**Product**
Single-mode patch cord: one fibre, with an FC/UPC plug at each end.

**Who needs it, and why**
Technicians in equipment rooms and test labs link panels, transmitters and instruments, and swap cords while racks run.

**Volume and cost**
- 200,000 cords a year
- Factory cost of 3.50 USD at most, packed

**Size and mass**
- 1.2 m or more, tip to tip
- 30 g at most
- Plug 12 mm across at most, standing no more than 65 mm off the adapter's end face

**Optical targets**
- Insertion loss 0.4 dB at most
- Return loss 45 dB at least

**Use**
- Fitted and removed from the front, without tools
- The user can find the adapter's slot before the thread starts
- 500 matings
- Indoors, dry, 0 to 50 °C
- Stored ends stay free of dust, and nothing touches the glass
- Cable covering low in smoke and free of halogens

**Loads**
- 80 N along the cable
- 30 N sideways, where the cable leaves the plug's stiff part
- Fibre bent no tighter than 10 mm radius behind the plug

**Fits installed adapters (IEC 61754-13)**
- Adapter thread: M8 x 0.75, external
- Ferrule: 2.499 mm across, domed face, 3.75 to 4.1 mm out of the plug's nose when free, 3.65 mm when mated
- Contact force: 7.8 to 11.8 N
- Nose: 6.0 mm across at most, entering 3.85 mm
- Hole in the nose for the adapter's sleeve: 4.4 mm across and 3.7 mm deep at least
- Key: 2.14 mm wide at most for a 2.2 mm slot, starting 1.9 mm behind the nose's face

---

Positions are in mm from the face of the plug's nose, positive towards the cable.

**What the brief comes down to**

The glass faces must meet with 7.8 to 11.8 N, whatever the user does to the nut or the cable. The cable may be pulled with 80 N, about eight times that force. The two must therefore take separate paths through a plug under 12 mm across. For margin I rate the plug at 100 N along the cable and 35 N sideways. At 200,000 cords there are 400,000 of each plug piece, so tooling pays and handwork does not.

**1. A ferrule that floats on a spring**

A fixed ferrule loses. Even the shortest one allowed stands out 3.75 and must end at 3.65. That is 0.1 mm, or 1% of a 10.5 mm ceramic rod, which cannot shorten so far.

So the ferrule is pressed into a holder that slides on a spring.
- The spring is 0.55 mm stainless wire, 3.45 outside, with 10 active coils. Its rate is G·d⁴/(8·D³·n) = 70,000 × 0.0915/(8 × 24.4 × 10) = 3.3 N/mm.
- It is 11.8 long free and 9.2 fitted, which gives 8.5 N at rest. The ferrule stands out 3.9 and retreats 0.25 on mating, which gives 9.4 N.
- Over the allowed 3.75 to 4.1 the force runs from 8.9 to 10.0 N.
- A knocked ferrule stops after 1.2 mm, when the holder's flange meets the rear body. The spring is then 8.0 long and 12 coils of wire are 6.6, so it is not solid.

**2. Cable pull that goes round the ferrule**

Crimping the cable's yarn to the ferrule holder would spare the rear body its post. But any pull above 9.4 N would then draw the faces apart, and the brief asks for 80 N.

Instead the yarn is crimped to a post on the rear body. The pull runs through an M5 x 0.5 thread into the plug body, and from its shoulder through the nut's lip to the adapter. The buffered fibre slides freely in the yarn. It is bonded at both ends, though, so when the yarn stretches it pulls on the ferrules. The contact force left at 80 N has to be worked out from the cable's stiffness. The rear body's smallest section on this path is its thread relief, 4.3 outside and 3.6 inside: 80 N/4.3 mm² = 18 MPa.

**3. A nut trapped between two bodies**

The nut must turn freely, stay on the plug and slide back. A one-piece body would need a separate retaining ring. Two bodies that screw together trap the nut's 0.8 mm lip with no extra piece, and also let the holder and spring in from behind.

The nut slides back 3 mm and bares 1.7 mm of the key, so the user finds the slot first. Pulled forward, it engages 3.25 mm of thread, or 4.3 turns.

Its diameter is settled by mass. A 12 mm nut would add about 570 mm³ of brass, or 4.8 g, to each plug and bring a 24 g cord to nearly 34 g. It is 10 mm over the knurl and 9 mm at the nose. I choose nickel-plated brass over plastic because a fine 0.75 mm thread has to last 500 matings.

**4. Keys that cost nothing extra**

The outer key lines the plug up with the adapter. Two inner keys stop the ferrule twisting on its partner. Turning the body from bar would mean milling the outer key and cutting the inner keys at the bottom of a bore, 400,000 times. To save that work, the plug body is a zinc die casting with all three keys cast on.

Draft of 0.6° takes the nose from 5.8 at its face to 5.89 at its root. The outer key is 2.02 at its widest. The inner keys have 0.08 mm of play and are 1.9 long, so 0.7 mm still engages at full travel, 0.4 mm of it ahead of the lead-in chamfer.

A separate key ring would let each plug be tuned to its core's offset. I leave it out for cost and rely on a closely ground ferrule.

**5. Epoxy near a spring**

The glass is bonded into the ferrule with heat-cured epoxy, chosen to stay firm at 50 °C. Epoxy that reached the spring would lock the ferrule. A PTFE tube, 1.6 x 1.2 and 13 long, therefore runs from the holder's tail through the spring and the post. It stops 3.4 mm short of the ferrule, so the 0.9 mm buffer bonds to bare steel over π × 0.9 × 3.4 = 9.6 mm².

**6. A bend that stops by itself**

A plain rubber cone bends but sets no limit. The boot has 14 rows of 0.7 mm slots at 2.2 mm pitch, each row a quarter turn from the last. In one plane every second row hinges. At the thin end a slot closes after 0.7/2.41 = 0.29 rad per 4.4 mm, a radius of 15.2 mm. Seven rows give about 100° before all are shut, enough for a cable pulled square to the plug. On the diagonal both sets of rows hinge together, so the limit there falls to 15.2/√2 = 10.7 mm. That settles the pitch. At 1.6 mm the boot would be 13 × 0.6 = 7.8 mm shorter, but its slots would shut only at 8 mm on the diagonal, 2 mm too tight.

**7. Clean ends**

A soft cap grips the ferrule with three ribs. It stops on the floor of the nose's bore, which leaves 1.1 mm between its end wall and the glass.

**Making the pieces**
- Plug body: zinc, die-cast, then drilled, countersunk, tapped and nickel-plated. It parts at the shoulder, and a flat keeps the gate's stub clear of the nut.
- Rear body: C360 brass, turned, with two milled flats, nickel-plated. It needs a thread relief.
- Coupling nut: C360 brass, turned from bar drawn with its straight knurl, nickel-plated. The bore runs on past the thread to give the tap room.
- Ferrule holder: 303 stainless, turned, keyways milled. It stays unplated to hold the press fit.
- Spring: coiled stainless wire.
- Crimp sleeve: C260 brass, cold-formed round and tinned. The hexagons are made at assembly.
- Boot and cap: injection-moulded TPE, flame-retardant for the boot. Side slides form the boot's slots and open first, so that its inner bead can stretch off the core pin.
- Bought: zirconia ferrule, PTFE tube, epoxy, and 2.4 mm 9/125 cable with aramid yarn and a low-smoke, halogen-free jacket.

**Order of assembly**
1. Press the ferrule and tube into the holder.
2. Hold the plug body by its nose. Drop in the holder, then the spring.
3. Slip on the nut. Screw in the rear body by its flats, with thread-locking adhesive.
4. Thread boots and crimp sleeves onto the cable, then strip its ends.
5. Inject epoxy through the tube and feed in the fibre.
6. Spread the yarn over the post, push the sleeve against the collar and crimp both its steps.
7. Cure, cleave, and snap on the boot.
8. Polish, measure both losses, and cap.

**Check against the brief**
- Contact force: 9.4 N as drawn, and 8.9 to 10.0 N over the allowed 3.75 to 4.1. A spring 10% off its rate still gives 8.0 to 11.0 N, but one that is also 0.1 mm short gives 7.7 N, a miss. The spring must be ordered by its load at mated length.
- Ferrule: met, 2.499 across, 3.9 out when free.
- Nose: met, 5.92 at its root with 15 µm of plating, and 4.2 long to enter 3.85. Its hole is 4.47 at the floor and 3.8 deep.
- Key: met, 2.05 plated, starting at 1.9.
- Adapter thread: met, M8 x 0.75.
- Plug size: met, 10 mm across and 63 mm off the adapter.
- Mass: met, 24 g (17 g of plugs, 7 g of cable).
- Length: about 1.39 m by estimate, to be tested on the first cut cords.
- Tool-free fitting, slot found first: met, with 1.7 mm of key showing.
- Glass untouched in store: met, 1.1 mm clear. Dust: to be tested.
- Cable covering: met by the jacket chosen.
- Insertion loss, return loss, 500 matings, 0 to 50 °C: to be tested.
- 80 N pull: the metal carries it easily, with 23 MPa in the thread relief at the rated 100 N; the crimp's grip and the contact force under pull are to be tested.
- 30 N sideways: 30 N × 15.4 mm/3.97 mm³ = 116 MPa at the thread relief, or 136 MPa at the rated 35 N, with tightening stress on top. C360 yields at about 125 MPa soft and 310 MPa half-hard, so the bar must be half-hard and the tightening torque worked out. To be tested.
- Bend radius: the slots shut at 10.7 mm on the diagonal and at 15 mm in line with them. Both are to be tested under load, since the soft edges of a shut slot still give.
- Cost: not costed. Pieces, cable, labour and packing must be added up against 3.50 USD before release. The cast keys, the drawn knurl and the missing tuning ring serve it.

Weak spots still open are the 0.35 mm wall at the thread relief, the 0.56 mm wall of the plug body over its thread, and a core offset that cannot be tuned out. If the walls fail the side pull, thread and journal must grow; if the loss exceeds 0.4 dB, the key ring must come back.

design.py (build123d, millimetres) builds the pieces and their assembly, and ends with product, the parts list, where each made piece names the folder of its shop programs. Its other words: bodies: what moves as one, the first standing still; joins: how the copies of a body hold; joints: a tree, each at 0 in the pose drawn; stops: copies that meet at the end of a range; springs: their two ends; cables: drawn only; order: each copy with the way it comes from, and how far; show: about six seconds of the product at work; yearly: how many are made in a year; spec: the ratings, loads, sizes and flows of such a product; tools: tool points with their payload.

FILE: design.py
"""Simplex single-mode patch cord with an FC/UPC plug at each end."""
from math import cos, radians, sin, tan

from build123d import *

# A plug's pieces lie along z: 0 is the face of the nose, +z runs to the cable, the key is on +x.

# Mating face, IEC 61754-13
FERRULE_D, FERRULE_L, DOME_R = 2.499, 10.5, 20
FERRULE_OUT, FERRULE_MATED = 3.9, 3.65  # how far it stands out of the nose
NOSE_D, NOSE_L, NOSE_BORE, NOSE_DEPTH = 5.8, 4.2, 4.5, 3.8  # 6.0 at most as cast and plated
KEY_W, KEY_Z, LEAD_IN = 2.02, 1.9, 0.5  # 2.14 at most, for the adapter's 2.2 slot
NUT_THREAD, NUT_PITCH, NUT_THREAD_L, NUT_CORE = 8, 0.75, 5, 7.3
TRAVEL, FLOAT = 1.2, 3.0  # of the ferrule and of the nut

MOUTH, EDGE, CHAMFER = 0.1, 0.15, 0.3
DRAFT = 0.6  # degrees

# Ferrule holder, lead-in tube and spring
HOLDER_Z, HOLDER_D, HOLDER_L = 4.7, 4.15, 2.3
BOSS_D, BOSS_L, TAIL_D, TAIL_L = 3.3, 0.7, 2.2, 5.5
SEAT_D = FERRULE_D - 0.02  # bored H7, a press fit in unplated, ductile steel
POT_D, CONE_L = 1.2, 1  # the buffer is potted in this bore for 3.4, and the ferrule's entry cone starts from it
KEYWAYS, KEYWAY_W, KEYWAY_FLOOR, KEYWAY_R = 2, 1.4, 1.7, 0.55
TUBE_D, TUBE_BORE, TUBE_L = 1.6, 1.2, 13
SOCKET_D, SOCKET_L = 1.55, 2.5  # grips the tube, and closes its bore to 1.13 round the 0.9 buffer
SPRING_D, SPRING_WIRE, SPRING_COILS = 3.45, 0.55, 10
SPRING_L, SPRING_FREE = 9.2, 11.8  # 8.5 N at rest, 9.4 N mated and 12.5 N at the back stop
BOSS_Z = HOLDER_Z - BOSS_L
SEAT_Z = FERRULE_L - FERRULE_OUT
SPRING_Z = HOLDER_Z + HOLDER_L
SPRING_END = SPRING_Z + SPRING_L
TAIL_END = SPRING_Z + TAIL_L
TUBE_Z = TAIL_END - SOCKET_L

# Plug body
BODY_D, SHOULDER_Z, JOURNAL_D, LIP_L = 7.1, 10.5, 6.2, 0.8  # the nut's lip rides on the journal
GATE_FLAT = 3.2  # from the axis: keeps the gate's stub 0.45 clear of the nut
WALL_HOLE, POCKET_D = 3.5, 4.35
RIB_PLAY, RIB_L = 0.08, 1.9  # the inner keys
THREAD, PITCH = 5, 0.5  # between the two bodies, one diameter engaged
BODY_L = SHOULDER_Z + LIP_L + FLOAT
REAR_Z = SPRING_Z + TRAVEL
TAP_Z = REAR_Z - 1.5 * PITCH

# Rear body
FLANGE_D, FLANGE_L = 7.8, 0.8
RELIEF_D, RELIEF_L, SPRING_BORE, FUNNEL_D = 4.3, 1.1, 3.6, 2.4
GROOVE_D, GROOVE_L = 4.8, 1.5  # takes the boot's bead
COLLAR_D, COLLAR_L, COLLAR_AF = 5.6, 1, 5
POST_D, POST_L, POST_BORE = 3.8, 5.5, 1.9
BOOT_Z = BODY_L + FLANGE_L
COLLAR_Z = BOOT_Z + GROOVE_L
POST_Z = COLLAR_Z + COLLAR_L
POST_END = POST_Z + POST_L

# Coupling nut
NUT_D, NUT_L, NUT_NOSE_D, NUT_NOSE_L = 10, 14.5, 9, 4.5
TEETH, TOOTH_DEPTH = 40, 0.25  # straight knurl, 0.8 pitch
LIP_BORE, SKIRT_BORE = 6.4, 8.3
NUT_Z = BOOT_Z - NUT_L

# Cable and crimp sleeve
CABLE_D = 2.4
BUFFER_D, GLASS_D, YARN_D = 0.9, 0.125, 4.0
BARREL_D, BARREL_AF, BARREL_L = 5.2, 4.8, 6  # crimped on yarn and post
NECK_D, NECK_AF, NECK_L, NECK_BORE = 3.5, 3.05, 4, 2.2  # crimped 0.2 into the jacket
STEP_L = 1
STEP_Z = POST_Z + BARREL_L  # the sleeve is pushed home against the collar
NECK_Z = STEP_Z + STEP_L
SLEEVE_END = NECK_Z + NECK_L

# Boot
BOOT_D, BOOT_TAIL_D, BOOT_L, BOOT_EXIT = 7.9, 4.6, 51.8, 2.5
SLOT_ROWS, SLOT_Z, SLOT_PITCH, SLOT_W, WEB_W = 14, 34.8, 2.2, 0.7, 1.5  # the pitch keeps the diagonal bend above 10
GRIP_BORE, THROAT_BORE = 4.9, 3.6  # the grip is also the bead that snaps in ahead of the collar
BOOT_END = BOOT_Z + BOOT_L
BOOT_BORE = [(COLLAR_D, BOOT_Z), (GRIP_BORE, BOOT_Z + LEAD_IN), (GRIP_BORE, COLLAR_Z - EDGE), (COLLAR_D, COLLAR_Z), (COLLAR_D, POST_Z),
             (GRIP_BORE, POST_Z + LEAD_IN), (GRIP_BORE, STEP_Z), (THROAT_BORE, NECK_Z + LEAD_IN), (BOOT_EXIT, BOOT_END)]

# Dust cap
CAP_D, CAP_L, CAP_HEAD_D, CAP_HEAD_L, CAP_R = 4.2, 10, 4.7, 3.2, 1
CAP_BORE, CAP_FLOOR = 2.6, 1.2
CAP_RIBS, CAP_RIB_R, CAP_GRIP = 3, 0.4, 2.3  # ribs grip the ferrule and let the air out
CAP_Z = NOSE_DEPTH - CAP_L

LIE = {1: (-91.8, 19.8, 38.5), 2: (-11, -94.2, 41.5)}
COIL_START, COIL_STEP = 90, 30
COIL = [(71.5, 2), (66.5, 0.5), (60, 0), (54, 0), (48, 0), (47, 0), (50, 0), (54.5, 0), (55, 0), (52.5, 0), (50.5, 0), (52, 0),
        (55.5, 0.5), (57.5, 2), (57.5, 2.7), (56.3, 2.2), (53.5, 0.7), (53, 0), (56, 0), (60, 0), (59.5, 0), (55.3, 0), (53.2, 0), (54.8, 0),
        (58.5, 0.5), (60.5, 2), (60.2, 2.8), (59, 2), (56.5, 0.7), (57, 0), (61, 0), (66.5, 0), (64.5, 0.3), (58, 1.8), (52.3, 2.8), (52, 2.8),
        (52.5, 2.8), (53, 3.2), (53.5, 4.5), (55.5, 5), (59.3, 4.3)]
AXES = {n: Plane((x, y, NUT_D / 2), x_dir=(0, 0, 1), z_dir=(cos(radians(a)), sin(radians(a)), 0)) for n, (x, y, a) in LIE.items()}


def cylinder(d, z0, z1, mode=Mode.ADD):
    with Locations((0, 0, (z0 + z1) / 2)):
        Cylinder(d / 2, z1 - z0, mode=mode)


def through_hole(d, z):
    with Locations((0, 0, z)):
        Hole(d / 2)


def revolved(*steps, mode=Mode.ADD):
    """A solid of revolution about z through (diameter, z) steps."""
    with BuildSketch(Plane.XZ) as section:
        Polygon((0, steps[0][1]), *[(d / 2, z) for d, z in steps], (0, steps[-1][1]), align=None)
    revolve(section.sketch, Axis.Z, mode=mode)


def rim(builder, z):
    """The largest round edge at this z."""
    return builder.edges().filter_by(GeomType.CIRCLE).filter_by_position(Axis.Z, z - 0.01, z + 0.01).sort_by(SortBy.RADIUS)[-1]


def taper(length):
    """What the draft adds to a diameter over this length."""
    return 2 * length * tan(radians(DRAFT))


def make_ferrule():
    r, face = FERRULE_D / 2, -FERRULE_OUT
    with BuildPart() as ferrule:
        with BuildSketch(Plane.XZ):
            with BuildLine():
                dome = JernArc((GLASS_D / 2, face), (1, 0), DOME_R, 2.5)  # UPC polish
                Polyline(dome @ 1, (r, face + LEAD_IN), (r, SEAT_Z), (POT_D / 2, SEAT_Z), (GLASS_D / 2, SEAT_Z - CONE_L), dome @ 0)
            make_face()
        revolve(axis=Axis.Z)
        chamfer(rim(ferrule, SEAT_Z), EDGE)
    return ferrule.part


def make_ferrule_holder():
    with BuildPart() as holder:
        cylinder(BOSS_D, BOSS_Z, HOLDER_Z)  # an unbroken ring round the seat's mouth
        cylinder(HOLDER_D, HOLDER_Z, SPRING_Z)  # flange
        cylinder(TAIL_D, SPRING_Z, TAIL_END)  # tail, which guides the spring
        through_hole(POT_D, SPRING_Z)
        with Locations(-Plane.XY.offset(BOSS_Z)):
            CounterSinkHole(SEAT_D / 2, SEAT_D / 2 + MOUTH, SEAT_Z - BOSS_Z, 90)
        with Locations((0, 0, TAIL_END)):
            CounterSinkHole(SOCKET_D / 2, SOCKET_D / 2 + MOUTH, SOCKET_L, 90)
        with BuildSketch(Plane.XY.offset(HOLDER_Z)):
            with PolarLocations(KEYWAY_FLOOR + KEYWAY_W, KEYWAYS):
                RectangleRounded(2 * KEYWAY_W, KEYWAY_W, KEYWAY_R)
        extrude(amount=HOLDER_L, mode=Mode.SUBTRACT)
    return holder.part


def make_lead_in_tube():
    with BuildPart() as tube:
        cylinder(TUBE_D, TUBE_Z, TUBE_Z + TUBE_L)
        through_hole(TUBE_BORE, POST_Z)
    return tube.part


def make_epoxy():
    """Fills the ferrule's entry cone, and bonds the buffer to the holder's bare bore."""
    with BuildPart() as epoxy:
        revolved((GLASS_D, SEAT_Z - CONE_L), (POT_D, SEAT_Z), (POT_D, TUBE_Z))
        cylinder(BUFFER_D, SEAT_Z, TUBE_Z, Mode.SUBTRACT)
        through_hole(GLASS_D, SEAT_Z)
    return epoxy.part


def make_spring():
    with BuildPart() as spring:
        cylinder(SPRING_D, 0, SPRING_L)
        Hole(SPRING_D / 2 - SPRING_WIRE)
    return spring.part


def make_plug_body(tapped=True):
    with BuildPart() as body:
        with BuildSketch(Plane.XY.offset(NOSE_L)):  # key, flush with the collar
            Rectangle(BODY_D, KEY_W, align=(Align.MIN, Align.CENTER))
        extrude(amount=NOSE_L - KEY_Z, dir=(0, 0, -1), taper=DRAFT)
        chamfer(body.edges().filter_by(Axis.X).group_by(Axis.Z)[0], LEAD_IN)
        cylinder(BODY_D, NOSE_L, SHOULDER_Z)  # collar
        revolved((BODY_D - taper(SHOULDER_Z), 0), (BODY_D, SHOULDER_Z), mode=Mode.INTERSECT)
        split(bisect_by=Plane((0, GATE_FLAT, SHOULDER_Z), z_dir=(0, -1, tan(radians(DRAFT)))))  # flat for the gate
        revolved((JOURNAL_D, SHOULDER_Z), (JOURNAL_D - taper(BODY_L - SHOULDER_Z), BODY_L))  # the nut turns and floats here
        revolved((NOSE_D, 0), (NOSE_D + taper(NOSE_L), NOSE_L))  # nose
        chamfer(rim(body, 0), EDGE)
        revolved((NOSE_BORE + taper(NOSE_DEPTH), 0), (NOSE_BORE, NOSE_DEPTH), mode=Mode.SUBTRACT)  # takes the adapter's sleeve
        revolved((POCKET_D, HOLDER_Z), (POCKET_D + taper(BODY_L - HOLDER_Z), BODY_L), mode=Mode.SUBTRACT)  # guides the holder
        through_hole(WALL_HOLE, HOLDER_Z)
        with BuildPart() as keys:  # two inner keys stop the ferrule turning
            with BuildSketch(Plane.XY.offset(HOLDER_Z)):
                with PolarLocations(KEYWAY_FLOOR + KEYWAY_W, KEYWAYS):
                    RectangleRounded(2 * KEYWAY_W, KEYWAY_W, KEYWAY_R)
                offset(amount=-RIB_PLAY)
            extrude(amount=RIB_L, taper=DRAFT)
            chamfer(keys.edges().group_by(Axis.Z)[-1], CHAMFER)  # lead-in for the keyways
            cylinder(THREAD, HOLDER_Z, BODY_L, Mode.INTERSECT)
        if tapped:
            with Locations((0, 0, BODY_L)):
                Hole((THREAD - PITCH) / 2, BODY_L - HOLDER_Z - RIB_L)
                CounterSinkHole(THREAD / 2, THREAD / 2 + MOUTH, BODY_L - TAP_Z, 90)
    return body.part


def make_rear_body():
    with BuildPart() as rear:
        cylinder(COLLAR_D, COLLAR_Z, POST_Z)  # holds the boot on, and stops the crimp sleeve
        chamfer(rim(rear, POST_Z), EDGE)
        with Locations((0, 0, POST_Z)):  # two flats to screw it in by
            Box(COLLAR_AF, FLANGE_D, POST_L, mode=Mode.INTERSECT)
        cylinder(THREAD, REAR_Z, BODY_L - RELIEF_L)  # its tip is the ferrule's back stop
        cylinder(RELIEF_D, BODY_L - RELIEF_L, BODY_L)
        cylinder(FLANGE_D, BODY_L, BOOT_Z)  # seats on the plug body, and keeps the nut on
        cylinder(GROOVE_D, BOOT_Z, COLLAR_Z)
        cylinder(POST_D, POST_Z, POST_END)  # knurled for the yarn and drawn plain
        chamfer([rim(rear, REAR_Z), rim(rear, POST_END)], CHAMFER)
        cylinder(SPRING_BORE, REAR_Z, SPRING_END, Mode.SUBTRACT)
        with Locations(-Plane.XY.offset(SPRING_END)):  # the funnel leads the tube in
            CounterSinkHole(POST_BORE / 2, FUNNEL_D / 2, POST_END - SPRING_END, 118)
    return rear.part


def make_knurl():
    with BuildSketch() as knurl:
        Circle(NUT_D / 2)
        with PolarLocations(NUT_D / 2, TEETH):
            RegularPolygon(TOOTH_DEPTH, 4, mode=Mode.SUBTRACT)
    return knurl.sketch


def make_coupling_nut():
    grip_z = NUT_Z + NUT_NOSE_L
    with BuildPart() as nut:
        cylinder(NUT_D, grip_z, BOOT_Z)
        chamfer([rim(nut, grip_z), rim(nut, BOOT_Z)], CHAMFER)
        extrude(make_knurl(), BOOT_Z, mode=Mode.INTERSECT)
        cylinder(NUT_NOSE_D, NUT_Z, grip_z)
        chamfer(rim(nut, NUT_Z), EDGE)
        through_hole(LIP_BORE, SHOULDER_Z)
        with Locations(-Plane.XY.offset(NUT_Z)):  # M8 x 0.75, and its core hole down to the lip
            CounterBoreHole(NUT_CORE / 2, NUT_THREAD / 2, NUT_THREAD_L, SHOULDER_Z - NUT_Z)
        with Locations((0, 0, BOOT_Z)):  # the skirt slides back over the boot
            CounterSinkHole(SKIRT_BORE / 2, SKIRT_BORE / 2 + EDGE, BOOT_Z - SHOULDER_Z - LIP_L, 90)
    return nut.part


def make_yarn_end():
    """The cable's aramid yarn, where it leaves the jacket and is spread over the post."""
    with BuildPart() as yarn:
        revolved((YARN_D, POST_Z), (YARN_D, STEP_Z), (NECK_BORE, NECK_Z))
        cylinder(POST_D, POST_Z, POST_END, Mode.SUBTRACT)
        through_hole(POST_BORE, POST_END)
    return yarn.part


def make_crimp_sleeve(barrel_bore=YARN_D, neck_bore=NECK_BORE, crimped=True):
    with BuildPart() as sleeve:
        revolved((BARREL_D, POST_Z), (BARREL_D, STEP_Z), (NECK_D, NECK_Z), (NECK_D, SLEEVE_END))
        revolved((barrel_bore, POST_Z), (barrel_bore, STEP_Z), (neck_bore, NECK_Z), (neck_bore, SLEEVE_END), mode=Mode.SUBTRACT)
        if crimped:
            for z0, z1, flats in (POST_Z, NECK_Z, BARREL_AF), (NECK_Z, SLEEVE_END, NECK_AF):
                with BuildSketch(Plane.XY.offset(z0)):
                    Circle(BARREL_D)
                    RegularPolygon(flats / 2, 6, major_radius=False, mode=Mode.SUBTRACT)
                extrude(amount=z1 - z0, mode=Mode.SUBTRACT)
    return sleeve.part


def make_boot():
    with BuildPart() as boot:
        revolved((BOOT_D, BOOT_Z), (BOOT_TAIL_D, BOOT_END))
        fillet(rim(boot, BOOT_END), CHAMFER)
        revolved(*BOOT_BORE, mode=Mode.SUBTRACT)
        for row in range(SLOT_ROWS):  # two slots a row, each row a quarter turn from the last
            with BuildSketch(Plane.XY.offset(SLOT_Z + row * SLOT_PITCH)):
                Circle(BOOT_D / 2)
                Rectangle(BOOT_D, WEB_W, rotation=90 * row, mode=Mode.SUBTRACT)
            extrude(amount=SLOT_W / 2, both=True, mode=Mode.SUBTRACT)
    return boot.part


def make_dust_cap():
    shoulder = CAP_Z + CAP_HEAD_L
    with BuildPart() as cap:
        revolved((CAP_HEAD_D - taper(CAP_HEAD_L), CAP_Z), (CAP_HEAD_D, shoulder))  # head
        fillet(rim(cap, CAP_Z), CAP_R)
        revolved((CAP_D, shoulder), (CAP_D - taper(CAP_L - CAP_HEAD_L), NOSE_DEPTH))  # stem, which stops in the plug's nose
        with BuildSketch(Plane.XY.offset(CAP_Z + CAP_FLOOR)):
            Circle(CAP_BORE / 2)
            with PolarLocations(CAP_GRIP / 2 + CAP_RIB_R, CAP_RIBS):
                Circle(CAP_RIB_R, mode=Mode.SUBTRACT)
        extrude(amount=CAP_L, mode=Mode.SUBTRACT)
        revolved((CAP_GRIP - EDGE, NOSE_DEPTH - 2 * LEAD_IN), (CAP_BORE + EDGE, NOSE_DEPTH), mode=Mode.SUBTRACT)  # lead-in
    return cap.part


if __name__ == "__main__":
    plugs = [axis.location for axis in AXES.values()]
    assembly = Compound(children=[
        *[plug * make_rear_body() for plug in plugs],  # Rear body
        *[plug * Pos(0, 0, SPRING_Z) * make_spring() for plug in plugs],  # Spring
        *[plug * make_ferrule_holder() for plug in plugs],  # Ferrule holder
        *[plug * make_ferrule() for plug in plugs],  # Ferrule
        *[plug * make_lead_in_tube() for plug in plugs],  # Lead-in tube
        *[plug * make_epoxy() for plug in plugs],  # Epoxy
        *[plug * make_coupling_nut() for plug in plugs],  # Coupling nut
        *[plug * make_plug_body() for plug in plugs],  # Plug body
        *[plug * make_yarn_end() for plug in plugs],  # Yarn end
        *[plug * make_crimp_sleeve() for plug in plugs],  # Crimp sleeve
        *[plug * make_boot() for plug in plugs],  # Boot
        *[plug * make_dust_cap() for plug in plugs],  # Dust cap
    ])


def at(n, z):
    """The point at z on the axis of plug n."""
    return AXES[n].offset(z).origin


def thread(male, d, pitch, z0, z1):
    return [{"male": male, "d": d, "pitch": pitch, "from": [0, 0, z0], "to": [0, 0, z1]}]


def both(seconds, moves):
    return {"move": {joint.format(n): to for n in AXES for joint, to in moves.items()}, "seconds": seconds}


# The bought cable: its LSZH jacket runs from sleeve to sleeve, and the buffered fibre inside it from ferrule to ferrule
start, finish = AXES[1].z_dir, -AXES[2].z_dir
coil = [Vector(r, 0, CABLE_D / 2 + lift).rotate(Axis.Z, COIL_START - k * COIL_STEP) for k, (r, lift) in enumerate(COIL)]
route = [at(1, BOOT_END), *coil, at(2, BOOT_END)]
jacket = [["cord", at(1, NECK_Z), start], ["cord", route[0], start],
          *[["cord", point, (after - before).normalized()] for before, point, after in zip(route, coil, route[2:])],
          ["cord", route[-1], finish], ["cord", at(2, NECK_Z), finish]]
cables = [{"d": CABLE_D, "finish": "#ffd900 plastic", "through": jacket},
          {"d": BUFFER_D, "finish": "white plastic", "through": [["ferrule 1", at(1, SEAT_Z), start], *jacket, ["ferrule 2", at(2, SEAT_Z), finish]]}]

pieces = {
    "Rear body": {"folder": "rear_body", "material": "brass C360", "finish": "nickel", "threads": thread(True, THREAD, PITCH, REAR_Z, BODY_L - RELIEF_L)},
    "Spring": {"folder": "spring", "material": "stainless steel 304", "finish": "stainless steel"},
    "Ferrule holder": {"folder": "ferrule_holder", "material": "stainless steel 303", "finish": "stainless steel"},
    "Ferrule": {"bought": "zirconia ferrule 2.499 x 10.5, single-mode, ground to 0.0005", "material": "ceramic", "finish": "white ceramic", "grams": 0.3},
    "Lead-in tube": {"bought": "PTFE tube 1.6 x 1.2, cut to 13", "material": "PTFE", "finish": "white plastic", "grams": 0.03},
    "Epoxy": {"bought": "two-part heat-curing epoxy resin for optical fibre", "material": "epoxy", "finish": "#a8641e plastic", "grams": 0.005},
    "Coupling nut": {"folder": "coupling_nut", "material": "brass C360", "finish": "nickel", "threads": thread(False, NUT_THREAD, NUT_PITCH, NUT_Z, NUT_Z + NUT_THREAD_L)},
    "Plug body": {"folder": "plug_body", "material": "zinc", "finish": "nickel", "threads": thread(False, THREAD, PITCH, BODY_L, TAP_Z)},
    # The yarn comes with the cable and runs its whole length; only its two ends are drawn
    "Yarn end": {"bought": "aramid yarn of the 2.4 mm simplex OS2 9/125 fibre cable", "material": "aramid", "finish": "#d8c23a plastic", "grams": 0.01},
    "Crimp sleeve": {"folder": "crimp_sleeve", "material": "brass C260", "finish": "tin", "set": True},
    "Boot": {"folder": "boot", "material": "TPE", "finish": "#22282a plastic"},  # a flame-retardant grade
    "Dust cap": {"folder": "dust_cap", "material": "TPE", "finish": "#ececec plastic"},
}
bodies, joins, joints, stops, springs, order = {"cord": []}, [], [], [], [], []

for n, axis in AXES.items():
    rear, spring, holder, ferrule, tube, epoxy, nut, body, yarn, sleeve, boot, cap = (f"{name}-{n}" for name in pieces)
    back, forward, core = axis.z_dir, -axis.z_dir, f"ferrule {n}"
    bodies["cord"] += [rear, body, yarn, sleeve, boot]  # only the limp cable links the two plugs
    bodies |= {core: [holder, ferrule, tube, epoxy], f"nut {n}": [nut], f"cap {n}": [cap]}
    joins += [[ferrule, holder, "press"], [tube, holder, "press"], [epoxy, holder, "glue"], [epoxy, ferrule, "glue"],
              [body, rear, "glue"],  # screwed tight, with thread-locking adhesive
              [yarn, rear, "crimp"], [sleeve, yarn, "crimp"],  # one crimp pinches the yarn on the post, a second grips the jacket
              [boot, rear, "snap"]]
    joints += [
        {"name": core, "type": "slide", "on": "cord", "moves": core, "at": at(n, HOLDER_Z), "axis": back, "range": [0, TRAVEL]},
        # The nut spins freely; once mated, the adapter's thread holds it
        {"name": f"nut {n}", "type": "turn-slide", "on": "cord", "moves": f"nut {n}", "at": at(n, SHOULDER_Z), "axis": back, "range": [0, FLOAT], "holds_by": "hand"},
        {"name": f"cap {n}", "type": "slide", "on": core, "moves": f"cap {n}", "at": at(n, 0), "axis": forward, "range": [0, CAP_L + FERRULE_OUT],
         "loose": True, "holds_by": [cap, ferrule]}]
    stops += [{"joint": core, "at": 0, "between": [holder, body]}, {"joint": core, "at": TRAVEL, "between": [holder, rear]},
              {"joint": f"nut {n}.slide", "at": 0, "between": [nut, body]}, {"joint": f"nut {n}.slide", "at": FLOAT, "between": [nut, rear]}]
    springs += [{"copy": spring, "from": [core, at(n, SPRING_Z)], "to": ["cord", at(n, SPRING_END)]}]
    cables += [{"d": GLASS_D, "finish": "clear", "through": [[core, at(n, -FERRULE_OUT), back], [core, at(n, SEAT_Z), back]]}]  # bare glass, bonded with epoxy
    order += [
        {"put": [body], "from": forward, "travel": 30},  # its nose is held in a collet
        {"group": core, "steps": [{"put": [holder]}, {"put": [ferrule], "from": forward, "travel": 5}, {"put": [tube], "from": back, "travel": 5}]},
        {"put": [f"@{core}"], "from": back, "travel": 20},  # dropped onto the keys before the spring goes in
        {"put": [spring], "from": back, "travel": 18},
        {"put": [nut], "from": back, "travel": 25},
        {"put": [rear], "from": back, "travel": 18},  # screwed in by its flats
        {"put": [epoxy], "in_place": "poured"},  # injected through the tube, and the fibre fed in after it
        {"put": [yarn], "from": back, "travel": 8},  # spread over the post by hand
        {"put": [sleeve], "from": back, "travel": 10},  # sleeve and boot are threaded on the cable first and wait there
        {"put": [boot], "from": back, "travel": 15},
        {"put": [cap], "from": forward, "travel": 10}]

product = {
    "name": "FC to FC simplex single-mode patch cord",
    "yearly": 200000,
    "pieces": pieces, "bodies": bodies, "joins": joins, "joints": joints, "stops": stops, "springs": springs, "cables": cables, "order": order,
    "show": [both(1, {"cap {}": CAP_L + FERRULE_OUT}),
             both(0.6, {"nut {}.slide": FLOAT}),  # bares the key
             both(1.5, {"nut {}.slide": 0, "nut {}.turn": -360 * FLOAT / NUT_PITCH, "ferrule {}": FERRULE_OUT - FERRULE_MATED}),
             both(1.2, {"nut {}.slide": FLOAT, "nut {}.turn": 0, "ferrule {}": 0}),  # unscrewed
             both(0.5, {"ferrule {}": TRAVEL}),  # pressed to its back stop
             both(0.5, {"ferrule {}": 0, "nut {}.slide": 0}),
             both(0.9, {"cap {}": 0})],
    "spec": {"grams": 24, "ip": 20,  # 17 g of plugs and 7 g of cable
             "mates": [["Coupling nut-1", "M8x0.75"], ["Coupling nut-2", "M8x0.75"], ["Plug body-1", "FC plug IEC 61754-13"]],
             "swap": {"pull": start, "grip": "Coupling nut-1", "release": "nut 1", "tools": False, "undo": ["Coupling nut-1"]},
             "loads": [{"on": "Crimp sleeve-1", "newtons": 100, "way": start},  # cable retention
                       {"on": "Crimp sleeve-1", "newtons": 35, "way": [0, 0, -1], "at": at(1, SLEEVE_END)}]},  # side pull
}
